We want to build a powered walking exoskeleton for rehab clinics. A therapist straps in someone whose legs don't work properly, and the machine helps them stand up, practise steps and sit down again. Plan on 100 a year. Patients weigh up to 100 kg and wear their own shoes. One machine has to fit hips 340 to 440 mm wide, 390 to 470 mm from hip to knee and 370 to 480 mm from knee to ankle. They balance with crutches or a cane, and the therapist walks behind and steadies them. The machine's weight must not hang on the patient.

Each hip and knee needs 100 N m at its peak. Hips should go 15 degrees back, and hips and knees must both bend 105 degrees for an ordinary chair. Training pace is a step every two seconds, with the knee bent 65 degrees so that the foot comes up high; limp toes mustn't drag. I want an hour of walking at 300 W average, on 48 V to suit the clinics' chargers, and batteries that swap without tools. Keep it under 25 kg ready to walk, and under 720 mm wide at its widest setting. If the power fails or someone hits stop, the patient mustn't drop, and one fault mustn't keep it moving. No places that catch fingers. It's used indoors, gets wiped with disinfectant between patients, and has to pass IEC 80601-2-78.

Aim for 18,000 euros to build one. We have mills, lathes, a laser, a press brake, welding, printers, a sewing room and an electronics bench. Outside we can get castings, mouldings, formed sheet, carbon layup, springs, grinding, heat treatment and anodising.

## Design

**What standing up and stepping ask for**

Standing up sets the peak. With 1,000 N acting 200 mm behind the knees, each knee needs 1,000 × 0.2 / 2 = 100 N m.

Stepping sets the lasting load. With the hip at 45 degrees and the knee at 65, a thigh of 10 kg and a shank and foot of 6 kg ask 9.81 × (10 × 0.13 + 6 × 0.22) = 26 N m of the hip. The machine's own leg adds about 12.

If the foot is in the air for 1.5 s, the knee bends 65 degrees in 0.75 s. That is 87 degrees a second on average, and about 130 at the peak.

**Two legs that stand beside the patient's**

A backpack carries two legs outside the patient's own. They end in plates under the shoes, so the frame's weight goes to the floor. Hips and knees are driven and ankles are sprung. Abduction and thigh rotation are free for fitting and locked for walking.

| Choice | Taken | Alternative, and why it loses |
|---|---|---|
| Hip and knee drive | ball screw along the trunk or thigh, pulling a crank | Motor and strain wave gear on the pivot: about 90 mm across against 71 over encoder cover and cap, so 38 mm wider overall, and four precision gear units strain the cost aim |
| Holding hips and knees without power | brake on the motor | Self-locking sliding screw: at 35 % efficiency the same motor gives under 60 N m |
| Frame | milled aluminium | Carbon layup: lighter, but moulds and hand work for 100 a year go against the cost aim |
| Fit | sliding bars and clamps | Frames in several sizes: one machine must fit everyone |

**One drive, used four times**

All four drives share the motor, brake, thrust bearings, yoke and 12 × 2 mm ball screw size. The motor gives 0.42 N m rated and 1.2 N m peak. At 85 % efficiency the peak pulls 1.2 × 0.85 × 2π / 0.002 = 3.2 kN. The crank is 36 mm at the hip and 44 mm at the knee, but its effective lever changes with the angle:

| Joint angle | Lever | Peak torque |
|---|---|---|
| Hip 20° back | 22.6 mm | 72 N m |
| Hip upright | 32.6 mm | 104 N m |
| Knee straight | 22.6 mm | 72 N m |
| Knee 12° | 31.2 mm | 100 N m |
| Knee 110° | 31.5 mm | 101 N m |
| Knee 120° | 27.3 mm | 87 N m |

At 3,240 rpm the nut moves 108 mm/s. Over a 44 mm lever that is about 140 degrees a second, against the step's 130 or so. At the hip's 45 degrees the lever is 38.4 mm, so the rated 0.42 N m gives 43 N m there, against the 38 that the step asks.

A straight knee that is held against 100 N m loads the screw with 100 / 0.0226 = 4.4 kN. The nut is rated 8.8 kN static. Two 40 degree angular contact bearings take the thrust.

The yoke rides on a miniature rail, so the screw carries no side load. The rail's worst case is the hip's full bend, which a stop under the carriage ends near 110 degrees. There 100 N m takes 2.87 kN of screw force, and the slanted links pull 2.87 × 73 / 65.4 = 3.2 kN across a carriage rated 5.88. At 135 degrees the motor's peak would pull 3.2 × 87.6 / 43.9 = 6.4 kN across it. Under 100 N m the links themselves pull 4.8 kN at most, with the hip 20 degrees back. At full bend the brake can put 4.71 × 98 / 65.4 = 7.1 kN in them before it slips, which two pivot bearings of 5.4 kN each share.

The pivot shaft is austenitic stainless steel, because it carries the angle sensor's magnet and must not disturb the field.

**Keeping the patient up**

Each hip and knee motor has a 1.5 N m spring-applied brake. It holds 1.5 × 2π / 0.002 = 4.7 kN at the screw, or 106 N m on a straight knee and on a hip 20 degrees back, where the levers are shortest. Shorted motors alone would only slow the hips, and the trunk could fold forward.

The stop button has two contacts. One drops a relay and the brakes, the other opens transistors ahead of the relay, and either cuts the drives.

**Bars that slide**

- **Thigh:** an 18 mm steel bar in an aluminium tube gives 380 to 480 mm. Where it is bored to 9 mm, the knee's 100 N m stresses it to 100,000 / 532 = 190 MPa. Steel also suits the bushes in which the bar turns. At the longest setting 33 mm stays in the tube.
- **Shank:** a 16 mm steel bar in a 25 mm tube gives 350 to 500 mm. The knee's 100 N m stresses the tube's 22 mm spigot to 100,000 / 666 = 150 MPa. The bar, bored to 10 mm, would see 100,000 / 337 = 297 MPa if all of it came that far down.
- **Hip width:** two 20 mm rods a side, 56 mm apart, give 319 to 456 mm between the pads. At the widest, 80 mm of rod is free. The hip's 100 N m puts 1.8 kN on each rod, and 1,790 × 40 / 457 = 157 MPa in its bored part.

Slit clamps hold all three. A knee brake can double the stresses in the leg before it slips, still under yield (about 500 MPa for 7075-T6, 750 for the steel). Fatigue at the spigot's sharp shoulder has to be worked out.

**A foot that lifts itself**

A lever rocks 10 degrees each way between two coil springs with polyurethane buffers inside. The springs lift the foot and the buffers carry the stance. At the stop a buffer is squeezed 9 mm: 9 × 85 N/mm × 0.052 m = 40 N m, plus 5 from the springs. Two opposed screws set the shank's resting lean anywhere from 5 degrees back to 19 forward.

**Straps and their loads**

The thigh cuff sits 152 mm below the hip pivot, so 100 N m presses it with 660 N. Two 5 mm rivets hold each leg strap to its shell. The torso wrap is looped round two side rails, and two handles behind the pack are for the therapist. The straps that tighten the wrap end in plain webbing tabs: from about 80 degrees of hip bend the thigh straps come up against the lower ones, where hard pull rings would press on the wearer.

**Making 100 a year**

| Pieces | Material | Process |
|---|---|---|
| Drive housings, lids, cranks, knuckles, thigh tubes, ankle parts, hip brackets, pelvis beam, footplates | 7075-T6, anodised | milled; pocket corners rounded for the cutter, most mirrored for left and right |
| Shank tubes, thrust blocks, rotor hubs | 7075-T6 | turned |
| Motor cans and end plates | 6061-T6 | turned |
| Case spines, floor, roof | 6061-T6 | milled |
| Back plate, ankle covers; thigh shells | 6061-T6 sheet | laser cut; shells also rolled |
| Heel stops | 5052-H32, 3 mm | cut and bent |
| Sliding bars, rods, yokes, links | 42CrMo4, bought heat-treated | turned or milled |
| Crank, abduction and ankle pins | 42CrMo4 | turned and ground |
| Motor cap halves; battery cases | ABS; PC-ABS V0 | moulded, with draft; walls 2 and 2.5 mm |
| Case lid, shin shells, shoe wings | ABS sheet | formed |
| Pods, guards, handset | PETG | printed, which saves tooling |
| Wrap, straps, pad covers | fabric | cut and sewn |

Eight cap halves a machine make 400 a year of each type, enough for a simple tool. Motors, brakes, screws, rails, bearings, lock pins, cells and buckles are bought.

**Power, and cables past moving joints**

Two identical 48 V, 4.2 Ah packs sit on the backpack's sides. Unevenly spaced studs let them fit only one way up, and a thumb screw latches each.

One thick cable runs down each leg. It is clamped at the hip bracket and under the thigh pod. Between them it slides through an eye and a channel and hangs in a loop beside the knee, which gives the slack for thigh adjustment. A coiled cord inside the shank follows its length to the heel and toe force sensors.

**Assembly and service**

The rail, yoke, links and crank go into the housing together, then the screw and thrust block from above, then the motor. Each leg is built up from the knee and pinned to the hip. The coiled cord goes in while both ends of the shank are open. Cables are laid before the covers and cuffs close. For service, the can lifts off with stator and rotor once the cap, end plate, locknut and side screws are off.

**Check against the brief**

- **100 kg patient:** to be tested. Standing weight goes through shoe, tread, sensor layer, plate and sole straight to the floor, but stepping also bends the 6 mm footplate, whose stress must be worked out, and the thigh cuff presses with 660 N. The heel sensor, rated 1 kN, can meet the whole 981 N, and more if the heel strikes hard; measure that, as it may need more range.
- **Fit:** met for all three dimensions: 319 to 456 mm against 340 to 440, 380 to 480 against 390 to 470, 350 to 500 against 370 to 480. The back pad has no depth setting, and its face lies 80 mm behind the hip axis, which is shallow for the largest patients; it needs a depth setting.
- **Own shoes:** to be tested; there is 102 mm between the wings.
- **100 N m:** missed at the ends of travel. By the sums the hip has it from upright forward, the knee from 12 to 110 degrees, but with only 0 to 4 % to spare at those ends, so the assumed 85 % efficiency must be measured. To the buyer: is it needed beyond that? If so, the motor must peak at 1.2 × 100 / 72 = 1.7 N m, which costs weight and loads the rail more.
- **Movement:** met. The hip goes 20 back and 110 forward, against 15 and 105, and the knee 0 to 120, against 105. With the shortest thigh the knee's motor cap would meet the bumper on the hip housing at about 118; the stop under the hip's carriage ends the bend before that, whatever thigh length is entered. If the stronger knee brake needs a taller cap, check that it still clears the bumper at 110.
- **Pace:** not shown: 140 degrees a second against about 130, which rests on a guessed swing time. Measure it under load. A faster pace means less foot lift.
- **Toes clear:** to be tested.
- **One hour at 300 W, 48 V:** met with new packs; 2 × 48 × 4.2 / 300 = 1.3 h. To the buyer: do the clinics' chargers end at 54.6 V, as 13 cells need?
- **Battery swap without tools:** met as drawn. The hip caps stand beside the packs' rounded feet. At the narrowest setting 14 mm stay between them, and the studs need 8 + 3 = 11 mm to leave the case. If stronger hip brakes need taller caps, check this again.
- **Under 25 kg:** missed. The estimate is 29.4 kg, the price of aluminium over carbon. Four stronger brakes, each 0.4 kg heavier, make it 31. To the buyer: live with that, or pay for carbon parts?
- **Under 720 mm wide:** met, 640 mm over the hip caps.
- **Weight off the patient:** the frame carries it while a foot is on the floor and the hips are powered or braked. How hard the pack's overhang leans on a patient on one leg is still to be worked out. The machine can't stand alone and hangs on a hook.
- **No drop, single fault:** missed. There are two cut-offs, and hips and knees lock, but at the shortest levers the brakes hold 106 N m against 100, not twice the load. That takes brakes of 3 N m, about 0.75 kg each; then it is to be tested with a patient's weight.
- **Fingers:** missed with the shortest thigh. At 110 degrees the knee's motor cap comes within 154 × 8 × π / 180 = 22 mm of the hip bumper, and a finger needs 25 (ISO 13854), so that gap must be widened or shielded. The slits beside the hip crank are 3.5 mm; the rest of the machine is to be tested.
- **Disinfectant, IEC 80601-2-78:** to be tested. The motor caps are vented, so wipe, don't spray. Straps and pads need a fabric that can be wiped.
- **18,000 euros:** not costed; that takes a priced parts list. Aluminium, shared drive parts, ball screws and printed covers serve it.
- **Thin margins:** the brakes, 106 N m against 100 on a straight knee and on a hip 20 degrees back; and the hip rail at full bend, rated 5.88 kN. The motor's peak puts only 3.2 × 73 / 65.4 = 3.6 kN on it, but the brake can put 4.71 × 73 / 65.4 = 5.3 kN there before it slips. To hold twice the load, every brake must give 2 × 1.5 × 100 / 106 = 2.8 N m, so 3, which takes a bigger one. Before it slips, that brake can put 3 × 2π / 0.002 = 9.4 kN on a nut rated 8.8, 9.4 × 73 / 65.4 = 10.5 kN on the hip rail, and 9.4 × 98 / 65.4 = 14.1 kN on the hip's two pivot bearings, rated 10.8 together. At the knee it can put 9,400 × 44 / 666 = 621 MPa in the shank's spigot, which yields near 500. In the steel bars, which yield near 750, it can put 9,400 × 44 / 532 = 777 MPa at the thigh, and up to 9,400 × 44 / 337 = 1,227 at the shank. All six must grow with the brakes, and the load of a sudden stop must be measured first to size them.

**Not yet in the model that follows**

- These hold up its release: stronger brakes at hips and knees, with nut, hip rail, pivot bearings, spigot and both leg bars to match, once the load of a sudden stop is known; the back pad's depth setting; the gap at the hip bumper.
- These wait for the buyer: motor torque, weight, chargers.

design.py (build123d, millimetres) builds the pieces and their assembly, and ends with product, the parts list, where each made piece names the folder of its shop programs. Part 1 of 5:

FILE: design.py
"""Lower limb walking exoskeleton: a backpack and two legs, with ball screw drives at hips and knees and sprung ankles.

X points forward, Y to the wearer's left, Z up. Leg pieces are drawn for the right leg, whose outer side is -Y.
"""
import functools
import math
from contextlib import contextmanager

from build123d import *


# ---- Skeleton
HIP_Y = 222  # centre plane to a hip drive
WIDTH_RANGE = (-6.5, 62)  # each side: 319 to 456 between the hip pads
THIGH, THIGH_RANGE = 432, (380, 480)
SHANK, SHANK_RANGE = 420, (350, 500)
HIP_Z, ANKLE_Z = 933, 105
ABDUCTION_Z = -76  # under the hip pivot
LEAN = 3  # the locked legs lean inward
HIP_RANGE, KNEE_RANGE, ANKLE_SWING = (-20, 110), (0, 120), 10
ABDUCTION_RANGE, ROTATION_RANGE = (-2, 22), (-5, 30)
POSE = {"right": (-7.5, 11.5), "left": (13, 13)}  # hip and knee flexion

# ---- Drive: origin on the pivot, Z along the ball screw, X toward it, the lid at -Y
SCREW_X, NEAR, FAR = 68, 30, 103
HALF, LOBE_HALF, LOBE_R, PANEL_Y = 19, 25, 25, 17.5
CHEEK_R, DRUM_RIM, DRUM_GAP = 44, 2, 1  # the hip's crank is a drum, which shuts the housing between its cheeks at every angle
LIP_X = 76  # the lips stay 25 from the cranks (ISO 13854)
APRON_Z, APRON_T = -8, 3  # the hip housing's floor, from its lip to the drum
ROOM, RAIL_X, ROOF = 14.5, 95, 10  # half the inside width, rail seat, top wall
WEB_Y = HALF - 3  # floor of the lightening pockets in the knee housing's back
LINK_RIB_Z, LINK_RIB_W = (108, 201), 3  # a rib in them keeps the inner link on its trunnion over the whole stroke
TOP = {"hip": 144, "knee": 232}
TILT = {"hip": 15, "knee": 9}
CRANK, CRANK_HALF, HUB_D = {"hip": 36, "knee": 44}, 11, 23.6
CRANK_AT_ZERO = {"hip": 12, "knee": 47}  # above the drive's X axis
LINK = {"hip": 98, "knee": 170}
LINK_Y, LINK_T, LINK_PIN, PIN_END, TRUNNION = 11.2, 3, 8, 6, 12
F7 = 0.02  # a journal for a wrapped bush (ISO 3547) lies this far under its size
SCREW_D, LEAD, SCREW_END = 12, 2, {"hip": 7, "knee": 112}
NUT_D, NUT_L, NUT_THREAD, NUT_TIP, YOKE_HALF = 20, 16.5, 18, -5, 6.5
NUT_SPEED = 108  # mm a second, at the motor's 3240 rpm
CARRIAGE_X, CARRIAGE_L, RAIL_H, YOKE_FOOT = RAIL_X - 13, 45.4, 8, 3  # size 12 miniature profile rail, long carriage
CARRIAGE_HOLES = [(y, z) for y in (-10, 10) for z in (-10, 10)]
LEDGE = {"hip": 3, "knee": 92}  # carries the lower stop pad
RAIL_HOLES = {"hip": range(23, 124, 25), "knee": range(107, 208, 50)}
PIVOT_D, PIVOT_RING, PIVOT_W, PIVOT_WINDOW = 20, 37, 9, 28  # bearing 6904
PIVOT_SEAT, PIVOT_FLOAT = PIVOT_RING + 0.01, 0.1  # H7: the outer rings are pushed in by hand
ENCODER_SCREWS, ENCODER_LEAD, LEAD_HOLE = (-21, 21), (0, 31), 8
LEAD_WAY, LEAD_WAY_Y = (24, 47), 17  # end and floor of its groove in the hip housing
BRACKET_SCREW, BRACKET_BOSSES, BOSS_D = (40, 121), [(89, 106), (89, 58)], 12

# ---- Motor: Z from the top of the drive housing
CAN_D, CAN_H, CAN_BORE = 55, 50, 48
THRUST_D, THRUST_W, RETAINER_T, JOURNAL, TAIL = 30, 9, 3, 10, 6  # bearings 7200 B and 686
THRUST_Z, NIP, STOP_RING_T = 11, 0.3, 1  # the pair's top, and how far it stands proud of its seat
THRUST_FOOT, THRUST_LAND = THRUST_Z - 2 * THRUST_W, 24  # the pair's foot, and the bore of what bears on its outer rings
ROOF_BORE, ROOF_LUG, WASHER_T, KEY_W, KEY_DEEP = 26, 13, 1, 3, (1.8, 1.4)  # key: DIN 6885, its depth in shaft and hub
CAN_SCREW_Z, CAN_ANGLES, PLATE_ANGLES = 3, (120, 240), (60, 300)
STATOR_D, STATOR_Z, STACK, ROTOR_BORE = 50, 19, 14, 26
HUB_TOP, KEY_Z, MOTOR_LEAD_Z, PLATE_TOP, PLATE_SCREW_Z = 35, 24, 38, 54, 46
BRAKE_H, SPACER_H, BOARD_T = {"hip": 32, "knee": 32}, 6, 1.6
BLOCK_SCREWS = [(x, y) for x in (-15.5, 15.5) for y in (-10.5, 10.5)]
MOUNT_SCREWS, MOUNT_SEAT = (-19.5, 19.5), 7.5  # they hold the thrust block, and the motor on it, to the roof
CAP_R, CAP_WALL, CAP_CONE, CAP_H = 36, 2, 34, {"hip": 136, "knee": 153}
VENT_PITCH, VENT_H, VENTS = 9.5, 2.5, {"hip": 13, "knee": 13}

# ---- Thigh
FORK_HALF, TONGUE_HALF, STOP_R, LOCK_R, PIN_D, STOP_D = 18, 10, 16, 28, 10, 6
SLEEVE_Y, SLEEVE_Z, SLEEVE_R = (-17, 21), (-84, -16), 8  # about the abduction pin
ROTATION_PIN_Z, ROTATION_LOCK_Z, SLEEVE_BUSHES = -28, -54, (-46, -84)
THIGH_BAR_D, THIGH_BAR_TOP, THIGH_BAR_L = 18, -21, 204
TUBE_Z, TUBE_HALF, LUG_HALF = (68, 212), 14, 6  # above the knee
TUBE_LUGS, TUBE_CLAMP, TUBE_KEY_Z = [(0, 56), (23, 203)], (-21, 194), 203
SHELL_SCREWS, GUIDE_SCREWS, GUIDE_EYE = [(x, z) for x in (-11, 11) for z in (-44, -72)], (-42, -62), (46, -14, -52)
LOCK_PINS = {"abduction": (8, 35, 28), "rotation": (6, 30, 16)}  # ball lock pins: diameter, grip, kN in double shear
POD_X, POD_Z, POD_H, POD_SCREWS = 33, (68, 212), 18, [(56, 88), (56, 134)]
LEG_BOARD_Z, LEG_BOARD_Y, LEG_BOARD = 142, 11, (26, 86)
CHANNEL_AT, GUARD_SCREWS = (68, 172), (194, 219)
CLAMP_R, CLAMP_TAB, POD_CLAMP_Z, BRACKET_CLAMP_X = 7, 11, 86, -79  # the clamps at both ends of the thick cable's loop
TRUNK_D, BUS_D = 10, 5

# ---- Shank: Z from the knee
GUARD_R, SHANK_TUBE_D, SHANK_SPIGOT, SHANK_BAR_D = 49, 25, 22, 16
SOCKET_Z, COLLAR_Z, COLLAR_SEAT = (-55, -25), (-250, -200), -225
COLLAR_SCREWS, SHANK_KEY_Z = [(-18, -239), (-17, -215)], -238
COLLAR_KEY_Z = -212  # a screw keys the collar to the tube; its shallow seat keeps its tip off the bar
SHANK_BAR_L, EYE_SOCKET = 250, (40, 75)
CUFF_X, CUFF_Y, CUFF_Z, CUFF_R, CUFF_FLAT, SHELL_T = 62, 88, -110, 44, 30, 4
CUFF_SCREWS, ARM_CLAMP_X, ARM_HOLES = (-7, 7), -21, [(36, -9.5), (36, 9.5)]
SLIT, SAW_D = 1.5, 80
TICK = 10

# ---- Ankle and foot: origin on the ankle pivot
COVER_Y, COVER_T, ANKLE_ROOM, ANKLE_IN, LEVER_HALF, EYE_HALF, SOCKET_HALF = -15.2, 2, 13.9, 30.5, 7.5, 13.7, 11
ANKLE_PIN_D, ANKLE_SEAT, FORK_TOP, ANKLE_WALL = 16, 13.5, 22, 8
REST_RANGE = (-5, 19)  # forward lean of the shank at rest, set without steps
NECK, POST_X, RING_SCREW_Z, BALL_R, RING_SCREW_L = 13.5, 34, 28, 3.5, 30  # the ring knob's screw, and the face that it bears on
RING_D, RING_BORE, RING_T, RING_FLAT, RING_LOCK_Z = 32, 16, 14, 15, -11.5
CROSS_R, CROSS_ANGLE, CROSS_D, COUNTER_Z = 24, -103, 10, -22  # the fork's cross pin, and the counter screw on it
SPRING_ARM, SPRING_D, SPRING_WIRE, SPRING_L, SEAT_T, SEAT_H = 52, 26, 2.6, 38, 2, 5
SPRING_FACES = {"rear": (162, 15), "front": (0, -13)}  # on the lever: the way they look, and their distance from the pivot
BUFFER_D, BUFFER_L, STIFFNESS_SCREW = 13, 28, 16
COVER_SCREWS = [(-83, -66), (-69, -22), (-55, 21), (-42, 21), (31, -16), (31, -77), (-12, -77)]
FOOT_SCREWS, FOOT_LEAD, LEAD_GROOVE = [(x, y) for x in (-44, 20) for y in (2, 25)], (-33, 20), 21.5
SOLE_T, PLATE_T, LAYER_T, TREAD_T, BLOCK_T = 6, 6, 4, 3, 6
PLATE_Z = -ANKLE_Z + SOLE_T + PLATE_T  # top of the footplate
HEEL, TOE, FOOT_Y, TOE_OUT = -75, 230, 88, 7
SENSORS, SENSOR_D, LEAD_FORK = (-25, 160), 20, (-30, 64)
WING_X, WING_HALF, WING_RISE, WING_R, WING_T, WING_FOOT, WING_SCREWS = 72, 52, 50, 48, 2, 20, (-28, 28)
WING_ARC, RATCHET_Z, RATCHET_RIVETS, RATCHET_BASE, RATCHET_BED, INSTEP_W = 60, 41, (-7, 7), 1.6, 2.5, 26
HEEL_STOP_X, HEEL_T, HEEL_SCREWS = -56, 3, (-11, 11)

# ---- Torso: origin between the hip pivots
BACK_X, BACK_T, BACK_TOP = -100, 2.5, 608
CASE_X, CASE_Y, CASE_Z, CASE_WALL = -175, 92, (162, 560), 8
BEAM_X, BEAM_Z, BEAM_HALF, BEAM_END = (-181, -147), (24, 140), 165, 40
ROD_X, ROD_Z, ROD_D, WIDTH_SCREW_Z, WIDTH_PITCH = -163, (54, 110), 20, 82, 1.5
BRACKET_T, ROD_SEAT, WIDTH_SCREW_L = 20, 16, 120
BRACKET_PANEL, PANEL_DEEP = (-181, -145, 40, 130), 0.6
BEAM_SCREWS, WIDTH_CLAMPS = (31, 133), (35, 129)
BACK_SCREWS, LID_SCREWS = (134, 260, 380, 545), (185, 300, 480)
END_SCREWS = (-162, -114)
BATTERY_X, BATTERY_T, BATTERY_Z, BATTERY_W, BATTERY_GAP, BATTERY_PLATE = -130, 54, (231, 540), 75, 3, 3
STUD_Z, DOCK_Z = (241, 350, 515), 258  # unevenly spaced, so that a pack fits one way up; the middle one is latched
STUD_NECK, LATCH_L = 3.2, 50
SIDE_RAIL_Z, SIDE_RAIL_Y, SIDE_RAIL_T = (33, 158, 490), 132, 12
FLUTE_Z, FLUTE_W, FLUTE_DEEP = (58, 352), 3.2, 1
HANDLE_TOP_X, HANDLE_LOW_Z, HANDLE_GAP = -126, 420, 2
PAD_T, WRAP_T, WRAP_Z, WRAP_SIDE, WRAP_REAR_R, WRAP_FRONT_R, WRAP_FLANK = 18, 4, 175, 165, 82, 140, 44
SHOULDER_YAW, SHOULDER_R, SHOULDER_T, SHOULDER_Y, WEB_T = 35, 108, 5, 68, 2
POWER_BOARD, POWER_Z, MAIN_BOARD, MAIN_Z, STANDOFF_H = (150, 110), 300, (110, 80), 430, 10
PACK_FUSES, PEG_D = [(58, 22), (-58, 22)], 2.4  # their holders' pegs in the power board
BUZZER_AT = (34, 24)  # on the main board
RESISTOR, RESISTOR_Z, RESISTOR_SCREWS = (30, 50, 15), 203, (-18, 18)  # the braking resistor, cooled by the back plate
GLAND_X, TRUNK_GLAND_Y, BUS_GLAND_Y = -123, 16, 46
CASE_VENTS = [(x, y) for x in (-162, -152) for y in range(-55, 56, 10)]
STOP_BUTTON_AT, POWER_BUTTON_AT, CORD_GLAND = (-135, -45), (-135, 5), (-128, 55)
LID_SHEET, LID_T, LID_CROWN = 2, 1.6, 10  # the sheet thins as it is drawn
HANDSET, HANDSET_Z, HANDSET_BACK, HANDSET_FRONT = (70, 124), 488, 9, 15
HANDSET_SCREWS = [(x, y) for x in (-26, 26) for y in (-52, 52)]
KEYS, DISPLAY_Y = [(-16, -14), (16, -14), (0, -2), (0, -26)], 28

# ---- Plugs: their nets from pin 1 on
BUS_NETS = ["VM", "+12V", "CANH", "GND", "READY", "CANL"]
ENCODER_NETS = ["+3V3", "GND", "CS_JOINT", "SCK", "MISO", "MOSI"]
FOOT_NETS = ["+3V3", "HEEL", "+3V3", "TOE"]
CONTROL_NETS = ["+12V", "GND", "CANH", "CANL", "READY", "LOOP_SENSE", "RUN", "ARM", "PACK1_SENSE", "PACK2_SENSE", "GATED_SENSE", "VM_SENSE"]
HANDSET_NETS = ["+12V", "GND", "CANH", "CANL"]
STOP_NETS = ["STOP_FEED", "READY", "LOOP", "COOL"]
RESISTOR_NETS = ["DUMP", "COOL", "VM", "HOLD"]
CORD_NETS = ["V12_HAND", "GND", "HAND_CANH", "HAND_CANL"]  # the handset's nets at the main board

# ---- Fasteners
PITCH = {2.5: 0.45, 3: 0.5, 4: 0.7, 5: 0.8, 6: 1, 8: 1.25, 10: 1.5}
CLEAR = {2.5: 2.9, 3: 3.4, 4: 4.5, 5: 5.5, 6: 6.6, 10: 10.2}
CAP_HEAD = {3: (5.5, 2.5), 4: (7, 3), 5: (8.5, 4), 6: (10, 5), 10: (16, 8)}  # ISO 4762: head, key
FLAT_KEY = {2.5: 1.5, 3: 2, 4: 2.5, 5: 3}  # ISO 7380 and ISO 10642
RIVETS = {"Strap rivet": (5, 12, 9), "Ratchet rivet": (4, 6, 3.6)}  # semi-tubular: diameter, length, grip
RIVET_HOLE, RIVET_WASHER = {4: 4.2, 5: 5.2}, (5.3, 15, 1)  # washer: ISO 7093
SEAM_W, SEAM_DEEP, HEM, PLY_GAP = 0.8, 0.25, 5, 0.1  # a stitched seam, its way in from the edge, and the room between plies that are sewn together
X, Y, Z = Vector(1, 0, 0), Vector(0, 1, 0), Vector(0, 0, 1)
CUT = Mode.SUBTRACT


# ======================================================================== sketches and features
def polar(r, angle, centre=(0, 0)):
    return centre[0] + r * math.cos(math.radians(angle)), centre[1] + r * math.sin(math.radians(angle))


def about(x, y, r):
    """A place in an outline where it runs round a circle."""
    return x, y, 0, r


def outline(*places):
    """A face through corners (x, y), rounded corners (x, y, radius) and circles about(x, y, radius), anticlockwise."""
    places = [(Vector(*p[:2]), *(*p[2:], 0, 0)[:2]) for p in places]
    sides = []
    for (a, _, ra), (b, _, rb) in zip(places, places[1:] + places[:1]):
        way = (b - a).normalized().rotate(Axis.Z, math.degrees(math.asin((ra - rb) / (b - a).length)))
        sides.append([a + way.cross(Z) * ra, b + way.cross(Z) * rb, way])
    edges = []
    for (corner, r, circle), before, after in zip(places, sides[-1:] + sides, sides):
        if r:
            back = r * math.tan(math.radians(before[2].get_angle(after[2])) / 2)
            before[1], after[0] = corner - before[2] * back, corner + after[2] * back
        if r or circle:
            edges.append(Edge.make_tangent_arc(before[1], before[2], after[0]))
    edges += [Edge.make_line(a, b) for a, b, _ in sides if (b - a).length > 1e-6]
    return Face(Wire.combine(edges, 1e-5)[0])


def rect(x0, x1, y0, y1, r=0):
    return outline((x0, y0, r), (x1, y0, r), (x1, y1, r), (x0, y1, r))


def centred(w, h, r=0, at=(0, 0)):
    return rect(at[0] - w / 2, at[0] + w / 2, at[1] - h / 2, at[1] + h / 2, r)


def disc(d, at=(0, 0)):
    return Face(Wire.make_circle(d / 2, Plane((*at, 0))))


def slot(a, b, w):
    return outline(about(*a, w / 2), about(*b, w / 2))


def arc_slot(r, start, end, w):
    middle, out, inn = (start + end) / 2, r + w / 2, r - w / 2
    arcs = [(polar(out, start), polar(out, middle), polar(out, end)), (polar(out, end), polar(w / 2, end + 90, polar(r, end)), polar(inn, end)),
            (polar(inn, end), polar(inn, middle), polar(inn, start)), (polar(inn, start), polar(w / 2, start - 90, polar(r, start)), polar(out, start))]
    return Face(Wire([Edge.make_three_point_arc(*arc) for arc in arcs]))


def hexagon(flats):
    return outline(*[polar(flats / math.sqrt(3), 60 * k) for k in range(6)])


def prism(plane, way, faces, start, end, mode):
    faces = faces if isinstance(faces, list) else faces.faces()
    return extrude([Pos(way * start) * (plane * face) for face in faces], amount=abs(end - start), dir=way * math.copysign(1, end - start), mode=mode)


def along_x(faces, start, end, mode=Mode.ADD):
    """Extrudes faces drawn in (y, z)."""
    return prism(Plane.YZ, X, faces, start, end, mode)


def along_y(faces, start, end, mode=Mode.ADD):
    """Extrudes faces drawn in (x, z)."""
    return prism(Plane.XZ, Y, faces, start, end, mode)


def along_z(faces, start, end, mode=Mode.ADD):
    return prism(Plane.XY, Z, faces, start, end, mode)


def turned(*profile, mode=Mode.ADD, arc=360):
    """Revolves corners (radius, z) about Z."""
    NOTED[-1].append(dict(kind="profile", corners=profile))
    return revolve(Plane.XZ * outline(*profile), Axis.Z, arc, mode=mode)


def rims(part, axis, *ends):
    """The edges of a part's first (0) or last (-1) face along an axis."""
    return [edge for end in ends for edge in part.faces().filter_by(axis).sort_by(axis)[end].edges()]


NOTED = [[]]  # holes, slits, profiles and bends of the piece in hand, for its threads and its programs


def piece(make):
    """Builds a piece once, and keeps its list of features with it."""
    @functools.cache
    @functools.wraps(make)
    def made(*sizes):
        NOTED.append([])
        part = make(*sizes)
        part.features = NOTED.pop() or getattr(part, "features", [])
        return part
    return made


def mirrored(part):
    """The piece for the other side."""
    with BuildPart() as other:
        add(mirror(part, Plane.XZ, mode=Mode.PRIVATE))
    flip = lambda v: Vector(v.X, -v.Y, v.Z) if isinstance(v, Vector) else list(map(flip, v)) if isinstance(v, list) else v
    NOTED[-1] += [{k: flip(v) for k, v in f.items()} for f in part.features]
    return other.part


def holes(kind, points, way, profile, **sizes):
    tool = Solid.revolve(Plane.XZ * outline((0, 0), *profile), 360, Axis.Z)
    add([Plane(p, z_dir=way) * tool for p in points], mode=CUT)
    NOTED[-1] += [dict(kind=kind, at=Vector(p), way=way, **sizes) for p in points]


def drilled(points, way, d, depth, end="through", sink=0, bore=None, kind="drill"):
    """Holes from points on a face. end: through, point or flat; sink: a 90 degree mouth; bore: a counterbore (d, depth)."""
    mouth = [(bore[0] / 2, 0), (bore[0] / 2, bore[1]), (d / 2, bore[1])] if bore else [(sink / 2, 0), (d / 2, (sink - d) / 2)] if sink else [(d / 2, 0)]
    holes(kind, points, way, [*mouth, (d / 2, depth), (0, depth + 0.3 * d * (end == "point"))], d=d, depth=depth, end=end, sink=sink, bore=bore)


def reamed(points, way, d, depth, end="through"):
    """H7 holes with a lead-in."""
    drilled(points, way, d, depth, end, sink=d + 0.6, kind="ream")


def countersunk(points, way, m, depth):
    """Seats for ISO 10642 screws."""
    drilled(points, way, CLEAR[m], depth, sink=2.24 * m)


def tapped(points, way, m, depth, end="point", pitch=None):
    pitch = pitch or PITCH[m]
    core, deep = m - pitch, depth + 2 * pitch * (end == "point")
    floor = [(core / 2, depth), (core / 2, deep), (0, deep + 0.3 * core)] if end == "point" else [(0, depth)]
    holes("tap", points, way, [(m / 2, 0), (m / 2, depth), *floor], d=core, depth=deep, end=end, m=m, pitch=pitch, thread=depth)


def sawn(a, b, across=Y):
    """A clamp's slit; the slitting saw's centre runs from a to b."""
    a, b = Vector(a), Vector(b)
    extrude(Plane(a, x_dir=b - a, z_dir=across) * slot((0, 0), ((b - a).length, 0), SAW_D), amount=SLIT / 2, both=True, mode=CUT)
    NOTED[-1].append(dict(kind="slit", at=a, to=b))


def slotted(a, b, way, w, depth, ends=True):
    """A milled slot from a to b, with round ends, or right across a bar."""
    face, long = Plane(a, x_dir=b - a, z_dir=way), (b - a).length
    extrude(face * (slot((0, 0), (long, 0), w) if ends else rect(0, long, -w / 2, w / 2)), amount=depth, dir=way, mode=CUT)
    NOTED[-1].append(dict(kind="slot", at=a, to=b, way=way, w=w, depth=depth, ends=ends))


def punched(places):
    """Holes in a strap for its rivets."""
    extrude([place * disc(RIVET_HOLE[5]) for place in places], amount=STRAP_T, both=True, mode=CUT)


def at_y(y, points):
    return [(x, y, z) for x, z in points]


def run_of(step):
    return step[0] * math.radians(abs(step[1])) if isinstance(step, tuple) else step


def station(path, s):
    """The place at length s on a path of flats and (radius, angle) bends, which starts along X and bends toward Z."""
    place = Location()
    for k, step in enumerate(path):
        run = s if k == len(path) - 1 else min(s, run_of(step))
        if isinstance(step, tuple):
            r = math.copysign(step[0], step[1])
            place *= Pos(0, 0, r) * Rot(0, -math.degrees(run / r), 0) * Pos(0, 0, -r)
        else:
            place *= Pos(run, 0, 0)
        s -= run
        if s <= 0:
            break
    return place


def length_of(path):
    return sum(map(run_of, path))


def on_strip(path, s, origin):
    return station(path, origin).inverse() * station(path, s)


def web_eye(r, side=1):
    """The steps that take webbing round a bar, and back onto itself."""
    slope, bend = math.radians(45), 1.5 * WEB_T
    return [(r, 225 * side), (r * (1 + math.cos(slope)) - bend * (1 - math.cos(slope)) - WEB_T - PLY_GAP) / math.sin(slope), (bend, -45 * side)]


def eye_length(r):
    """From the bar to where the two plies meet."""
    return -station(web_eye(r), length_of(web_eye(r))).position.X


def smoothed(rows):
    """Gives a band's edges (y0, y1) at any share of its length."""
    curve = Edge.make_spline([(k, *r) for k, r in enumerate(rows)], parameters=list(range(len(rows)))).geom_adaptor()
    return lambda share: curve.Value(share * (len(rows) - 1)).Coord()[1:]


def box_stitch(s0, s1, half):
    corners = [(s0, -half), (s1, -half), (s1, half), (s0, half)]
    return [[corners[a], corners[b]] for a, b in ((0, 1), (1, 2), (2, 3), (3, 0), (0, 2), (1, 3))]


def stitched(lines, spot):
    """Seams through points (s, y) of a band's outer face; spot(s, y, depth) gives their places."""
    for line in lines:
        line = [Vector(p) for p in line]
        aside = (X if line[0].X == line[-1].X else Y) * SEAM_W / 2
        section = lambda p: [spot((p + aside * k).X, (p + aside * k).Y, depth) for k, depth in ((-1, -0.5), (1, -0.5), (1, SEAM_DEEP), (-1, SEAM_DEEP))]
        loft([Face(Wire.make_polygon(section(p))) for p in line], mode=CUT)
        NOTED[-1].append(dict(kind="seam", line=line))


def strip(path, t, rows, origin=None, corner=0, rounded=(0, 1), hems=None, across=(), seams=()):
    """A band of thickness t bent along a path. rows: its width, or its edges (y0, y1) at even steps; origin: the length that lies at x = 0;
    corner: the radius at the rounded ends, of which the start is 0; hems: how far from its ends the seams along both edges stop;
    across: the lengths at which a seam runs from hem to hem."""
    total = length_of(path)
    count = max(40, round(total / 15))
    origin = total / 2 if origin is None else origin
    spot = lambda s, y, z: (on_strip(path, s, origin) * Pos(0, y, z)).position
    low, high = (min(r[0] for r in rows) - 20, max(r[1] for r in rows) + 20) if isinstance(rows, list) else (-rows / 2, rows / 2)
    edges, s = [Edge.make_line(spot(end, low, -t / 2), spot(end, low, t / 2)) for end in (0, total)], 0
    for step in path:
        for z in (-t / 2, t / 2):
            a, b, c = (spot(s + run_of(step) * f, low, z) for f in (0, 0.5, 1))
            edges.append(Edge.make_three_point_arc(a, b, c) if isinstance(step, tuple) else Edge.make_line(a, c))
        s += run_of(step)
    width = smoothed(rows) if isinstance(rows, list) else lambda share: (low, high)
    rung = lambda s, inset=HEM: [(s, width(s / total)[0] + inset), (s, width(s / total)[1] - inset)]
    with BuildPart() as band:
        extrude(Face(Wire.combine(edges, 1e-5)[0]), amount=high - low, dir=Y)
        if isinstance(rows, list):
            cuts = [(total * f, *width(f)) for f in (k / count * 1.0004 - 0.0002 for k in range(count + 1))]
            deep = t / 2 + 0.5
            loft([Face(Wire.make_polygon([spot(s, a, -deep), spot(s, b, -deep), spot(s, b, deep), spot(s, a, deep)])) for s, a, b in cuts], mode=Mode.INTERSECT)
        if corner:
            fillet([e for e in band.edges() if abs(e.length - t) < 0.02 and any((e.center() - spot(total * k, e.center().Y, 0)).length < 0.5 for k in rounded)], corner)
        along = zip(*[rung(hems[0] + (total - sum(hems)) * k / count) for k in range(count + 1)]) if hems else []
        stitched([*along, *[rung(s, HEM + 1) for s in across], *seams], lambda s, y, depth: spot(s, y, depth - t / 2))
    NOTED[-1].append(dict(kind="strip", path=path, t=t, origin=origin))
    return band.part


# ======================================================================== drives
def on_thigh(x, z, r=0):
    """A corner given along the thigh, in the knee drive's coordinates."""
    p = Vector(x, z).rotate(Axis.Z, TILT["knee"])
    return (p.X, p.Y, r) if r else (p.X, p.Y)


def linkage(joint, flexion):
    """The crank pin (x, z) and the yoke's height at a joint angle."""
    x, z = polar(CRANK[joint], CRANK_AT_ZERO[joint] - flexion)
    return (x, z), z + math.sqrt(LINK[joint] ** 2 - (SCREW_X - x) ** 2)


WALL_X = (RAIL_X + FAR) / 2
DRIVE_SCREWS = {"hip": [(WALL_X, 138), (WALL_X, 95), (WALL_X, 25), (81, -18), (9, 50.5), (35.5, 78), (46, 139)],
                "knee": [(WALL_X, 226), (WALL_X, 150), (WALL_X, 70), (80, 42.5), on_thigh(21, 66), on_thigh(40, 208), (46, 227)]}
DRIVE_DOWELS = {"hip": [(WALL_X, 110), (WALL_X, 8)], "knee": [(WALL_X, 188), (89, 51)]}
BOARD_SCREWS = [polar(22, a) for a in (0, 120, 240)]  # through the brake
LEG_BOARD_HOLES = [(-8.5, -38.5), (8.5, -38.5), (-8.5, 38.5), (8.5, 38.5)]
LID_PANELS = {"hip": [(45, -27, 5), (60, -27, 5), (93, 2, 5), (93, 104, 5), (41, 104, 5), (41, 60, 5), (49, 34, 5), (33, 0, 18)],
              "knee": [(52, 41, 5), (69, 41, 5), (93, 65, 5), (93, 172, 5), on_thigh(63, 162, 5), on_thigh(63, 70, 5)]}


def drive_outline(joint, ear=False):
    top = TOP[joint]
    if joint == "hip":
        return outline(about(0, 0, LOBE_R), (56, -35, 20), (FAR, -13, 14), (FAR, top, 2), (NEAR, top, 2), (NEAR, 72, 25), (-4, 48, 16))
    rear = [on_thigh(TUBE_HALF + 0.2, 67, 5), on_thigh(-11, 67, 10)] if ear else [on_thigh(TUBE_HALF + 0.2, 56, 15)]
    return outline(about(0, 0, LOBE_R), (79, 34, 20), (FAR, 60, 14), (FAR, top, 2), (NEAR, top, 2), (NEAR, 222, 5), on_thigh(TUBE_HALF + 0.2, 214, 3), *rear)


def lobe_outline():
    """The raised cheek round a pivot bearing."""
    return outline((-40, -40), (45, -40), (28, 0, 20), (44, 34, 14), (14, 40, 14), (-40, 32))


def hip_cheek():
    return outline(about(0, 0, CHEEK_R), (34, -31.5, 6), (45, -32), (45, 5), (13, 60), (-4, 48))


def roof_lug(joint, play=0):
    """The roof keeps its full width round the thrust bearing's seat, under the cap."""
    return centred(2 * (ROOF_LUG + play), 2 * (ROOF + play), 4 + play, (SCREW_X, TOP[joint]))


def drive_housing(joint):
    top, ledge, roof = TOP[joint], LEDGE[joint], TOP[joint] - ROOF
    shape = drive_outline(joint, ear=True)
    with BuildPart() as housing:
        along_y(shape, -ROOM, HALF)
        along_y(shape & lobe_outline(), HALF, LOBE_HALF)
        if joint == "hip":
            tip, inner = CHEEK_R + DRUM_GAP, APRON_Z + APRON_T
            apron = [(LIP_X, APRON_Z, 4.2), (tip, APRON_Z), (tip, inner), (LIP_X + APRON_T, inner, 3.2), (LIP_X + APRON_T, ledge, 3.2)]
            along_y(hip_cheek(), ROOM, PANEL_Y)
            along_y([disc(BOSS_D - 0.02, p) for p in BRACKET_BOSSES], HALF, LOBE_HALF)  # they locate the bracket and carry the torque
            for floor, upper in ((6, [(33, roof, 4)]), (ROOM, [(49, roof, 4), (49, 114, 5), (33, 114, 4)])):  # the land is for the bracket's third screw
                along_y(outline((-50, -50), (LIP_X, -50), *apron, (RAIL_X, ledge, 3.2), (RAIL_X, roof, 3.2), *upper, (33, 85, 4), (41, 82, 3), (41, 73, 4), (17, 55, 6), (12, 43.5, 3),
                                (-50, 79)), -ROOM, floor, CUT)
            along_y(slot(ENCODER_LEAD, LEAD_WAY, 10), ROOM, LEAD_WAY_Y, CUT)  # keeps the encoder's lead off the drum
            tapped(at_y(HALF, [BRACKET_SCREW]), -Y, 6, HALF - 6, "through")
            tapped(at_y(LOBE_HALF, BRACKET_BOSSES), -Y, 6, LOBE_HALF - ROOM, "through")
            along_y(slot((40, 93), (40, 104), 12), ROOM, HALF, CUT)  # way in for the supply cable
        else:
            room = outline((-60, -50), (LIP_X - 2, -50), (LIP_X - 2, 44, 3), (RAIL_X, 62, 6), (RAIL_X, ledge - 8, 4), (82, ledge - 5, 2), (82, ledge, 1), (RAIL_X, ledge, 3.2),
                           (RAIL_X, roof, 3.2), (54, roof, 4), (54, 175, 20), (28, 61, 3), on_thigh(TUBE_HALF + 0.2, 59, 3), on_thigh(TUBE_HALF + 0.2, 80), on_thigh(-60, 80))
            bay = outline(on_thigh(17.5, 73, 4), (28, 77, 4), (50.5, 176, 20), (50.5, roof, 4), (33, roof, 4), (31, 218, 4), on_thigh(47, 210.5, 4), on_thigh(46, 202, 3),
                          on_thigh(37, 200, 4), on_thigh(36, 190, 4), on_thigh(17.5, 190, 4))
            along_y([room, outline(*[on_thigh(POD_X + x, LEG_BOARD_Z + z, 4) for x, z in ((-14, -35), (14, -35), (14, 35), (-14, 35))])], -ROOM, ROOM, CUT)
            along_y(bay, -ROOM, LEG_BOARD_Y, CUT)
            along_y([outline((33, 50, 5), (73, 50, 5), (78, 60, 5), (78, 97, 5), (91, 97, 5), (91, roof - 10, 5), (58, roof - 10, 5), (58, 174, 5)),
                     outline((32, 114, 4.2), (48, 176, 5), (48, 197, 5), (19, 197, 5))], LEG_BOARD_Y, WEB_Y, CUT)
            along_y(slot(*[(SCREW_X, z) for z in LINK_RIB_Z], LINK_RIB_W), ROOM, WEB_Y)
            along_y(outline(on_thigh(0, 178), on_thigh(17, 193.5, 4), on_thigh(32.5, 193.5, 5), on_thigh(32.5, 230), on_thigh(0, 230)), -ROOM, LUG_HALF, CUT)
            along_y(disc(17, on_thigh(*TUBE_LUGS[0])), LUG_HALF, ROOM)
            tapped(at_y(LUG_HALF, [on_thigh(*p) for p in TUBE_LUGS]), Y, 6, HALF - LUG_HALF, "through")
            tapped(at_y(LEG_BOARD_Y, [on_thigh(POD_X + x, LEG_BOARD_Z + z) for x, z in LEG_BOARD_HOLES]), Y, 2.5, 5.3)
            tapped([(FAR, 0, z) for z in GUARD_SCREWS], -X, 3, FAR - RAIL_X, "through")
            along_y(slot(on_thigh(30.5, 54), on_thigh(30.5, 78), 6.5), -ROOM, 4, CUT)  # way in for the sensor leads
        reamed([(0, ROOM, 0)], Y, PIVOT_SEAT, PIVOT_W, "flat")
        along_y(disc(PIVOT_WINDOW), ROOM, LOBE_HALF, CUT)
        along_y(roof_lug(joint) & shape, -ROOM, -HALF)
        drilled([(SCREW_X, 0, top)], -Z, ROOF_BORE, ROOF + 3, "flat")
        reamed([(SCREW_X, 0, top)], -Z, THRUST_D, WASHER_T - THRUST_FOOT, "flat")
        tapped([(SCREW_X + x, y, top) for x, y in BLOCK_SCREWS], -Z, 4, ROOF - 1)
        tapped([(SCREW_X + x, 0, top) for x in MOUNT_SCREWS], -Z, 3, 7.5)
        along_z(slot((37.5, -6), (37.5, 6), 8), roof - 1, top, CUT)  # wires to the servo board
        countersunk([(FAR, 0, z) for z in RAIL_HOLES[joint]], -X, 4, FAR - RAIL_X)
        tapped(at_y(-ROOM, DRIVE_SCREWS[joint]), Y, 3, 6.5)
        reamed(at_y(-ROOM, DRIVE_DOWELS[joint]), Y, 2.98, 6, "point")
        tapped([(x, LOBE_HALF, 0) for x in ENCODER_SCREWS], -Y, 2.5, 5.5)
        drilled(at_y(LOBE_HALF, [ENCODER_LEAD]), -Y, LEAD_HOLE, LOBE_HALF - ROOM)
    return housing.part


def drive_lid(joint):
    shape = drive_outline(joint)
    with BuildPart() as lid:
        along_y(shape, -HALF, -ROOM)
        along_y(shape & lobe_outline(), -LOBE_HALF, -HALF)
        chamfer(rims(lid, Axis.Y, 0), 1.5)
        if joint == "hip":
            along_y(hip_cheek(), -PANEL_Y, -ROOM)
        along_y(outline(*LID_PANELS[joint]), -HALF, -PANEL_Y, CUT)  # the sunk side panel
        along_y(roof_lug(joint, 0.2), -HALF, -ROOM, CUT)
        reamed([(0, -ROOM, 0)], -Y, PIVOT_SEAT, PIVOT_W + PIVOT_FLOAT, "flat")
        along_y(disc(PIVOT_WINDOW), -ROOM, -LOBE_HALF if joint == "knee" else -ROOM - PIVOT_W - 0.4, CUT)  # clears the inner ring
        countersunk(at_y(-HALF, DRIVE_SCREWS[joint]), Y, 3, HALF - ROOM)
        reamed(at_y(-ROOM, DRIVE_DOWELS[joint]), -Y, 3.02, HALF - ROOM)
        if joint == "knee":
            along_y(outline(*[on_thigh(POD_X + x, z, 4) for x, z in ((-13, 94), (13, 94), (13, 190), (-13, 190))]), -HALF, -ROOM, CUT)  # under the pod
            tapped(at_y(-HALF, [on_thigh(*p) for p in (*POD_SCREWS, *[(CHANNEL_AT[0] + x, CHANNEL_AT[1]) for x in CHANNEL_SCREWS], (POD_X + CLAMP_TAB, POD_CLAMP_Z))]), Y, 3, HALF - ROOM, "through")
    return lid.part


@piece
def make_hip_housing_left():
    return drive_housing("hip")


@piece
def make_hip_housing_right():
    return mirrored(make_hip_housing_left())


@piece
def make_knee_housing_right():
    return drive_housing("knee")


@piece
def make_knee_housing_left():
    return mirrored(make_knee_housing_right())


@piece
def make_hip_lid_left():
    return drive_lid("hip")


@piece
def make_hip_lid_right():
    return mirrored(make_hip_lid_left())


@piece
def make_knee_lid_right():
    return drive_lid("knee")


@piece
def make_knee_lid_left():
    return mirrored(make_knee_lid_right())


@piece
def make_pivot_shaft():
    """Pressed through the crank. Its closed end carries the joint encoder's magnet, so it is of austenitic steel, which leaves the field alone."""
    r, end = PIVOT_D / 2 + 0.006, ROOM + PIVOT_W
    with BuildPart() as shaft:
        turned((0, -end), (r - 0.5, -end), (r, 0.5 - end), (r, end - 1.5), (r - 0.5, end - 1), (0, end - 1))
        drilled([(0, 0, -end)], Z, 13, 37, "point")
        drilled([(0, 0, end - 1)], -Z, 6.1, 2.5, "flat")
    return shaft.part


@piece
def make_yoke():
    """Holds the ball nut by its M18 x 1 nose, stands on the carriage and carries the links."""
    foot = CARRIAGE_X - SCREW_X
    with BuildPart() as yoke:
        along_y(outline((-11.5, -YOKE_HALF, 1), (foot - YOKE_FOOT, -YOKE_HALF, 2.6), (foot - YOKE_FOOT, -13), (foot, -13), (foot, 13), (foot - YOKE_FOOT, 13),
                        (foot - YOKE_FOOT, YOKE_HALF, 2.6), (-11.5, YOKE_HALF, 1)), -CRANK_HALF, CRANK_HALF)
        along_x(centred(26, 26), foot - YOKE_FOOT, foot)
        along_y(disc(TRUNNION - F7), -LINK_Y - LINK_T, LINK_Y + LINK_T)
        chamfer(rims(yoke, Axis.Y, 0, -1), 0.3)
        tapped([(0, 0, YOKE_HALF)], -Z, NUT_THREAD, 2 * YOKE_HALF, "through", 1)
        drilled([(foot - YOKE_FOOT - 3, *p) for p in CARRIAGE_HOLES], X, 5.8, 3, "flat")
        drilled([(foot, *p) for p in CARRIAGE_HOLES], -X, 3.2, YOKE_FOOT)
    return yoke.part


@piece
def make_crank_pin():
    """Turns in the crank's two bushes."""
    r, neck, end = (LINK_PIN - F7) / 2, PIN_END / 2 + 0.012, LINK_Y + LINK_T
    half = [(r, LINK_Y), (neck, LINK_Y), (neck, end - 0.3), (neck - 0.3, end), (0, end)]
    with BuildPart() as pin:
        turned(*[(x, -z) for x, z in half[::-1]], *half)
    return pin.part


def link(joint):
    """The long knee link has a belly, so that it doesn't buckle when it pushes."""
    length = LINK[joint]
    front = [(length - 14, 7, 10), (length / 2, 13, 300)] if joint == "knee" else [(length - 16, 5, 10), (13, 5, 10)]
    with BuildPart() as bar:
        along_z(outline(about(0, 0, 7), (13, -5, 10), (length - 16, -5, 10), about(length, 0, 10.5), *front), -LINK_T / 2, LINK_T / 2)
        for x, d in ((0, PIN_END), (length, TRUNNION + 2)):
            drilled([(x, 0, LINK_T / 2)], -Z, d, LINK_T, kind="ream")
    return bar.part


@piece
def make_hip_link():
    return link("hip")


@piece
def make_knee_link():
    return link("knee")


CAP_ANGLES = (90, 270)


def outward(*angles):
    return [Vector(polar(1, angle)) for angle in angles]


@piece
def make_thrust_block():
    """The lower thrust bearing centres it on the housing, and two sunk screws hold it there."""
    r, seat, top = CAN_BORE / 2 - 0.02, THRUST_D / 2, THRUST_Z - NIP
    with BuildPart() as block:
        turned((seat, 0), (r, 0), (r, top - 0.5), (r - 0.5, top), (seat + 0.3, top), (seat, top - 0.3))
        drilled([(x, y, top) for x, y in BLOCK_SCREWS], -Z, CLEAR[4], top)
        drilled([(x, 0, top) for x in MOUNT_SCREWS], -Z, CLEAR[3], top, bore=(6, top - MOUNT_SEAT))
        for out in outward(*CAP_ANGLES, *CAN_ANGLES):
            tapped([Z * CAN_SCREW_Z + out * r], -out, 3, 5.5)
    return block.part


@piece
def make_stop_washer():
    """Lies under the thrust bearings, and backs the nut's stop ring."""
    r, boss, bore, land, low = THRUST_D / 2 - 0.1, ROOF_BORE / 2 - 0.1, SCREW_D / 2 + 0.5, THRUST_LAND / 2, THRUST_FOOT - WASHER_T
    with BuildPart() as washer:
        turned((bore, -ROOF), (boss - 0.5, -ROOF), (boss, 0.5 - ROOF), (boss, low), (r, low), (r, THRUST_FOOT), (land, THRUST_FOOT), (land, THRUST_FOOT - 0.5), (bore, THRUST_FOOT - 0.5))
    return washer.part


@piece
def make_motor_can():
    """Carries the stator. Without its side screws and the locknut, the motor lifts off the thrust block as a unit."""
    r, bore, seat = CAN_D / 2, CAN_BORE / 2, STATOR_D / 2 + 0.025
    with BuildPart() as can:
        turned((bore, 0), (r, 0), (r, CAN_H), (seat + 0.4, CAN_H), (seat, CAN_H - 0.4), (seat, STATOR_Z), (bore, STATOR_Z))
        for z, angles in ((CAN_SCREW_Z, CAN_ANGLES), (PLATE_SCREW_Z, PLATE_ANGLES)):
            for out in outward(*CAP_ANGLES, *angles):
                drilled([Z * z + out * r], -out, CLEAR[3], 4)
        drilled([(r, 0, MOTOR_LEAD_Z)], -X, LEAD_HOLE, 4)  # the motor's leads
    return can.part


@piece
def make_thrust_retainer():
    """Bears on the thrust bearings alone; its screws are tightened to 1.2 N m."""
    with BuildPart() as ring:
        along_z(disc(CAN_BORE - 0.4) - disc(THRUST_LAND), 0, RETAINER_T)
        countersunk([(*p, RETAINER_T) for p in BLOCK_SCREWS], -Z, 4, RETAINER_T)
    return ring.part


@piece
def make_rotor_hub():
    """Keyed to the screw."""
    r, bore = ROTOR_BORE / 2 - 0.02, JOURNAL / 2 + 0.01
    with BuildPart() as hub:
        turned((bore, THRUST_Z), (8.5, THRUST_Z), (8.5, STATOR_Z - 4), (15, STATOR_Z - 4), (15, STATOR_Z - 2), (r, STATOR_Z - 2), (r, HUB_TOP - 0.5), (r - 0.5, HUB_TOP), (bore, HUB_TOP))
        along_z(rect(0, JOURNAL / 2 + KEY_DEEP[1], -KEY_W / 2, KEY_W / 2), THRUST_Z, HUB_TOP, CUT)
    return hub.part


@piece
def make_motor_end_plate():
    r, low, seat = STATOR_D / 2, CAN_H - 8, 12.99
    with BuildPart() as plate:  # N7 seat for bearing 686
        turned((6.8, low), (r - 0.5, low), (r, low + 0.5), (r, CAN_H), (CAN_D / 2, CAN_H), (CAN_D / 2, PLATE_TOP), (5, PLATE_TOP), (5, low + 5), (seat / 2, low + 5), (seat / 2, low + 0.3))
        tapped([(*p, PLATE_TOP) for p in BOARD_SCREWS], -Z, 3, PLATE_TOP - low, "through")
        for out in outward(*CAP_ANGLES, *PLATE_ANGLES):
            tapped([Z * PLATE_SCREW_Z + out * r], -out, 3, 7)
    return plate.part


CAP_DOME, CAP_SCREWS = {"hip": 15, "knee": 28}, (CAN_SCREW_Z, PLATE_SCREW_Z)


def drafted(faces, y, deep, angle, mode):
    """Extrudes faces drawn in (x, z) from y toward -Y, with draft."""
    extrude([Pos(0, y, 0) * (Plane.XZ * face) for face in faces], amount=deep, taper=angle, mode=mode)


def cap_room(joint):
    """The inside of a cap, and its notch for the housing."""
    high, inner = CAP_H[joint] - CAP_WALL, CAP_R - CAP_WALL
    with BuildPart() as room:
        turned((0, -CAP_CONE), (HALF - 3.3, -CAP_CONE), (inner, -1.5, 10), (inner, high - 2, CAP_DOME[joint] - CAP_WALL), (0, high), arc=180)
        along_x(outline((0, -CAP_CONE - 2), (HALF + 0.3, -CAP_CONE - 1), (HALF + 0.3, 0.3), (0, 0.8)), -38, 38)
        drafted([disc(9.4, (0, z)) for z in CAP_SCREWS], CAP_R - 1.5, CAP_R - 1.5 - CAN_D / 2, 1.5, CUT)
    return room.part


def cap_half(joint):
    """One of a moulded pair that closes round the motor and over the housing's flanks."""
    high, levels = CAP_H[joint], [VENT_PITCH * k - 12 for k in range(VENTS[joint])]
    with BuildPart() as cap:
        turned((0, -CAP_CONE), (HALF - 1, -CAP_CONE), (CAP_R, -2, 12), (CAP_R, high - 2, CAP_DOME[joint]), (0, high), arc=180)
        add(cap_room(joint), mode=CUT)
        drafted([rect(x0, x1, z, z + VENT_H) for z, w in zip(levels, [15, 21] + [32] * VENTS[joint]) for x0, x1 in ((-w, -6), (6, w))], CAP_R, 25, 0.8, CUT)
        drafted([disc(6.6, (0, z)) for z in CAP_SCREWS], CAP_R, CAP_R - CAN_D / 2 - 2, 1.5, CUT)
        along_y([disc(CLEAR[3], (0, z)) for z in CAP_SCREWS], 0, CAP_R, CUT)
    return cap.part


@piece
def make_hip_cap():
    return cap_half("hip")


@piece
def make_knee_cap():
    return cap_half("knee")


@piece
def make_stop_ring():
    with BuildPart() as ring:  # meets the nut at full extension, and is backed all over
        along_z(disc(ROOF_BORE - 2) - disc(SCREW_D + 1), 0, STOP_RING_T)
    return ring.part


@piece
def make_stop_pad():
    with BuildPart() as pad:  # meets the carriage past full flexion
        along_z(centred(6, 20, 1), 0, 3)
    return pad.part


@piece
def make_encoder_cover():
    with BuildPart() as cover:
        along_z(outline(about(0, 0, LOBE_R), about(ENCODER_LEAD[1], 0, 7.5)), 0, 10)
        chamfer(rims(cover, Axis.Z, -1), 1.2)
        along_z(outline(about(0, 0, LOBE_R - 1.5), about(ENCODER_LEAD[1], 0, 6)), 0, 8.5, CUT)
        along_z([disc(8, (0, y)) for y in ENCODER_SCREWS], BOARD_T, 8.5)
        drilled([(0, y, 10) for y in ENCODER_SCREWS], -Z, CLEAR[2.5], 10 - BOARD_T, bore=(5.2, 2.5))
    return cover.part


@piece
def make_encoder_board():
    with BuildPart() as board:
        along_z(disc(46.6) & centred(26, 60), 0, BOARD_T)
        along_z([disc(2.7, (0, y)) for y in ENCODER_SCREWS], 0, BOARD_T, CUT)
    return board.part


@piece
def make_servo_board():
    with BuildPart() as board:  # the flats let the wires by
        along_z(disc(65) & centred(55, 70), 0, BOARD_T)
        along_z([disc(3.2, p) for p in BOARD_SCREWS], 0, BOARD_T, CUT)
    return board.part


def plain_board(size, spots, d):
    with BuildPart() as board:
        along_z(centred(*size, 3), 0, BOARD_T)
        along_z([disc(d, p) for p in spots], 0, BOARD_T, CUT)
    return board.part


@piece
def make_leg_board():
    return plain_board(LEG_BOARD, LEG_BOARD_HOLES, 2.7)


@piece
def make_pod_right():
    """Covers the leg board and takes the thick cable at its lower end."""
    with BuildPart() as pod:
        along_y(rect(POD_X - 18, POD_X + 18, *POD_Z, 10), -HALF, -HALF - POD_H)
        fillet(rims(pod, Axis.Y, 0), 9)
        with BuildPart(mode=CUT) as room:
            along_y(rect(POD_X - 16, POD_X + 16, POD_Z[0] + 8, POD_Z[1] - 2, 8), -HALF, 2 - HALF - POD_H)
            fillet(rims(room, Axis.Y, 0), 7)
        along_y([rect(POD_X + 17, x + 4.5, z - 5, z + 5, 0.9) for x, z in POD_SCREWS], -HALF, -HALF - 3)
        along_z(slot((POD_X, -HALF), (POD_X, -HALF - CLAMP_R), TRUNK_D + 1), POD_Z[0] - 1, POD_Z[0] + 14, CUT)
        drilled(at_y(-HALF - 3, POD_SCREWS), Y, CLEAR[3], 3)
    return pod.part


@piece
def make_pod_left():
    return mirrored(make_pod_right())


@piece
def make_knee_guard():
    """Clasps the knee housing's upper front corner."""
    top = TOP["knee"]
    with BuildPart() as guard:
        along_y(outline((84, 190, 3), (94, 180, 4), (FAR + 3, 180), (FAR + 5, top - 1, 4), (FAR - 2, top - 1), (FAR - 4, top - 14)), -HALF - 2, HALF + 2)
        along_y(rect(70, FAR, 170, top + 1), -HALF - 0.3, HALF + 0.3, CUT)
        drilled([(FAR + 5, 0, z) for z in GUARD_SCREWS], -X, CLEAR[3], 5, bore=(6.4, 3))
    return guard.part


@piece
def make_hip_bumper():
    """On the hip housing's front, where the knee cap comes up in a deep bend. With the shortest thigh they would meet at 118 degrees;
    the stop under the hip's carriage ends the flexion before that."""
    top = TOP["hip"]
    with BuildPart() as bumper:
        along_x(rect(-16, 16, 92, top + 8, 3), NEAR - 4, NEAR)
        chamfer(rims(bumper, Axis.X, 0), 2)
        along_x(slot((0, top), (0, top + 10), 22), NEAR - 1.8, NEAR)
        along_x(rect(-6, 6, 108, top + 4, 1), NEAR - 4, NEAR - 3, CUT)
    return bumper.part


@piece
def make_knee_strip():
    with BuildPart() as band:  # covers the rail's screws
        along_z(centred(114, 29, 2), 0, 1)
    return band.part


# ======================================================================== thigh
HIP_PIN = polar(CRANK["hip"], 180 + TILT["hip"] - CRANK_AT_ZERO["hip"])
KNEE_PIN = polar(CRANK["knee"], CRANK_AT_ZERO["knee"] - TILT["knee"])
SHAFT_LOCK = {"hip": (Z, 8), "knee": (Z.rotate(Axis.Y, -18), 4)}  # way and length of the set screw on a pivot shaft
PIN_NECK = 9

PIN_LOCKS = [(PIN_NECK, ABDUCTION_Z), (STOP_D, ABDUCTION_Z + STOP_R)]  # the fork's pins, each held by two set screws
PIN_LOCK_X, CROSS_LOCK_X = -(FORK_HALF + TONGUE_HALF) / 2, 13
ABDUCTION_SEAT, ROTATION_SEAT = LOCK_PINS["abduction"][1] - 0.3 - FORK_HALF, -LOCK_PINS["rotation"][1] / 2  # of the lock pins' shoulders


@piece
def make_hip_crank():
    """The crank of the hip drive, and the fork of the abduction joint. Its drum leaves slits of 3.5 beside it, which take no finger (ISO 13857)."""
    low, crotch, inner = ABDUCTION_Z - CRANK_HALF, ABDUCTION_Z + 41, CHEEK_R - DRUM_RIM
    with BuildPart() as crank:
        along_y(outline(about(0, 0, CHEEK_R), (-FORK_HALF, -40.5, 4.2), (-FORK_HALF, low), (FORK_HALF, low), (FORK_HALF, crotch + 1, 4.2), (29, crotch + 1, 2)), -CRANK_HALF, CRANK_HALF)
        along_y([arc_slot((inner + FORK_HALF) / 2, -35, 142, inner - FORK_HALF), disc(20, polar(inner - 10, 222))], -CRANK_HALF, CRANK_HALF, CUT)  # for lightness
        along_x(rect(-12, 12, low - 1, ABDUCTION_Z) - disc(2 * CRANK_HALF, (0, ABDUCTION_Z)), -20, 20, CUT)
        along_y(rect(-TONGUE_HALF, TONGUE_HALF, low - 10, crotch, 4.5), -12, 12, CUT)
        along_y(disc(HUB_D), -ROOM, ROOM)
        reamed([(0, -ROOM, 0)], Y, PIVOT_D - 0.02, 2 * ROOM)
        reamed(at_y(-CRANK_HALF, [HIP_PIN]), Y, LINK_PIN + 2, 2 * CRANK_HALF)
        reamed([(FORK_HALF, 0, ABDUCTION_Z)], -X, PIN_D - 0.03, 2 * FORK_HALF)
        reamed([(FORK_HALF, 0, ABDUCTION_Z + STOP_R)], -X, STOP_D - 0.02, 2 * FORK_HALF)
        drilled([(FORK_HALF, 0, ABDUCTION_Z + LOCK_R)], -X, LOCK_PINS["abduction"][0], 2 * FORK_HALF, bore=(13, FORK_HALF - ABDUCTION_SEAT), kind="ream")
        drilled([Z * CHEEK_R], -Z, 5, DRUM_RIM + 1)  # the set screw goes in here
        tapped([Z * FORK_HALF], -Z, 4, FORK_HALF + 1 - PIVOT_D / 2, "through")
        for d, z in PIN_LOCKS:
            for side in (-1, 1):
                tapped([(PIN_LOCK_X, side * CRANK_HALF, z)], Y * -side, 4, CRANK_HALF - d / 2 + 1, "through")
    return crank.part


@piece
def make_abduction_pin():
    """An f7 journal, kept in the fork by two set screws in its groove."""
    r, neck, low, high = (PIN_D - F7) / 2 + 0.003, PIN_NECK / 2, PIN_LOCK_X - 2.1, PIN_LOCK_X + 2.1
    with BuildPart() as pin:
        turned((0, -FORK_HALF), (r - 0.5, -FORK_HALF), (r, 0.5 - FORK_HALF), (r, low), (neck, low), (neck, high), (r, high),
               (r, FORK_HALF - 0.5), (r - 0.5, FORK_HALF), (0, FORK_HALF))
    return pin.part


@piece
def make_knuckle_right():
    """The tongue of the abduction joint, and the sleeve in which the thigh turns."""
    (y0, y1), (z0, z1), up = SLEEVE_Y, SLEEVE_Z, 90 - LEAN
    with BuildPart() as knuckle:
        along_z(outline((-FORK_HALF, y0, SLEEVE_R), (FORK_HALF, y0, SLEEVE_R), (FORK_HALF, y1), (-FORK_HALF, y1)), z0, z1)
        along_x(outline((-14, z1), (-14, z1 - 1), (14, z1 - 1), (14, z1), (10, z1, 3), about(0, 0, 11), about(0, 24, 11), (-10, z1, 3)), 0.05 - TONGUE_HALF, TONGUE_HALF - 0.05)
        along_x(arc_slot(STOP_R, up + ABDUCTION_RANGE[0], up + ABDUCTION_RANGE[1], STOP_D + 0.1), -TONGUE_HALF, TONGUE_HALF, CUT)
        reamed([(TONGUE_HALF - 0.05, 0, 0)], -X, PIN_D + 2, 2 * TONGUE_HALF)
        reamed([(TONGUE_HALF - 0.05, *polar(LOCK_R, up))], -X, LOCK_PINS["abduction"][0], 2 * TONGUE_HALF)
        drilled([(0, 0, z0)], Z, THIGH_BAR_D + 0.5, THIGH_BAR_TOP + 0.5 - z0, "flat")
        reamed([(0, 0, z0)], Z, THIGH_BAR_D + 2, SLEEVE_BUSHES[0] + 10 - z0, "flat")
        reamed([(FORK_HALF, 0, ROTATION_PIN_Z)], -X, STOP_D - 0.02, 2 * FORK_HALF)
        tapped([(CROSS_LOCK_X, y0, ROTATION_PIN_Z)], Y, 4, 1 - y0 - STOP_D / 2, "through")
        drilled([(0, y0, ROTATION_LOCK_Z)], Y, LOCK_PINS["rotation"][0], y1 - y0, bore=(10.5, ROTATION_SEAT - y0), kind="ream")
        drilled([(0, y1, ROTATION_LOCK_Z)], -Y, 9, y1 + ROTATION_SEAT + 0.3, "flat")  # the pin's balls lock in here
        tapped(at_y(y1, SHELL_SCREWS), -Y, 4, 11.2)
        tapped([(FORK_HALF, 2, z) for z in GUIDE_SCREWS], -X, 3, 5.2)
    return knuckle.part


@piece
def make_knuckle_left():
    return mirrored(make_knuckle_right())


def scale_marks(d, low, count):
    """A flat down the outer side of a bar, with a tick every 10 mm."""
    across = lambda y, z: (Vector(-d / 2, y, z), Vector(d / 2, y, z))
    slotted(*across(-d / 2, low - 5 + count * TICK / 2), Y, count * TICK + 6, 0.8, ends=False)
    for k in range(count):
        slotted(*across(0.8 - d / 2, low + k * TICK), Y, 1.6, 0.3, ends=False)


ROTATION_MIDDLE = sum(ROTATION_RANGE) / 2
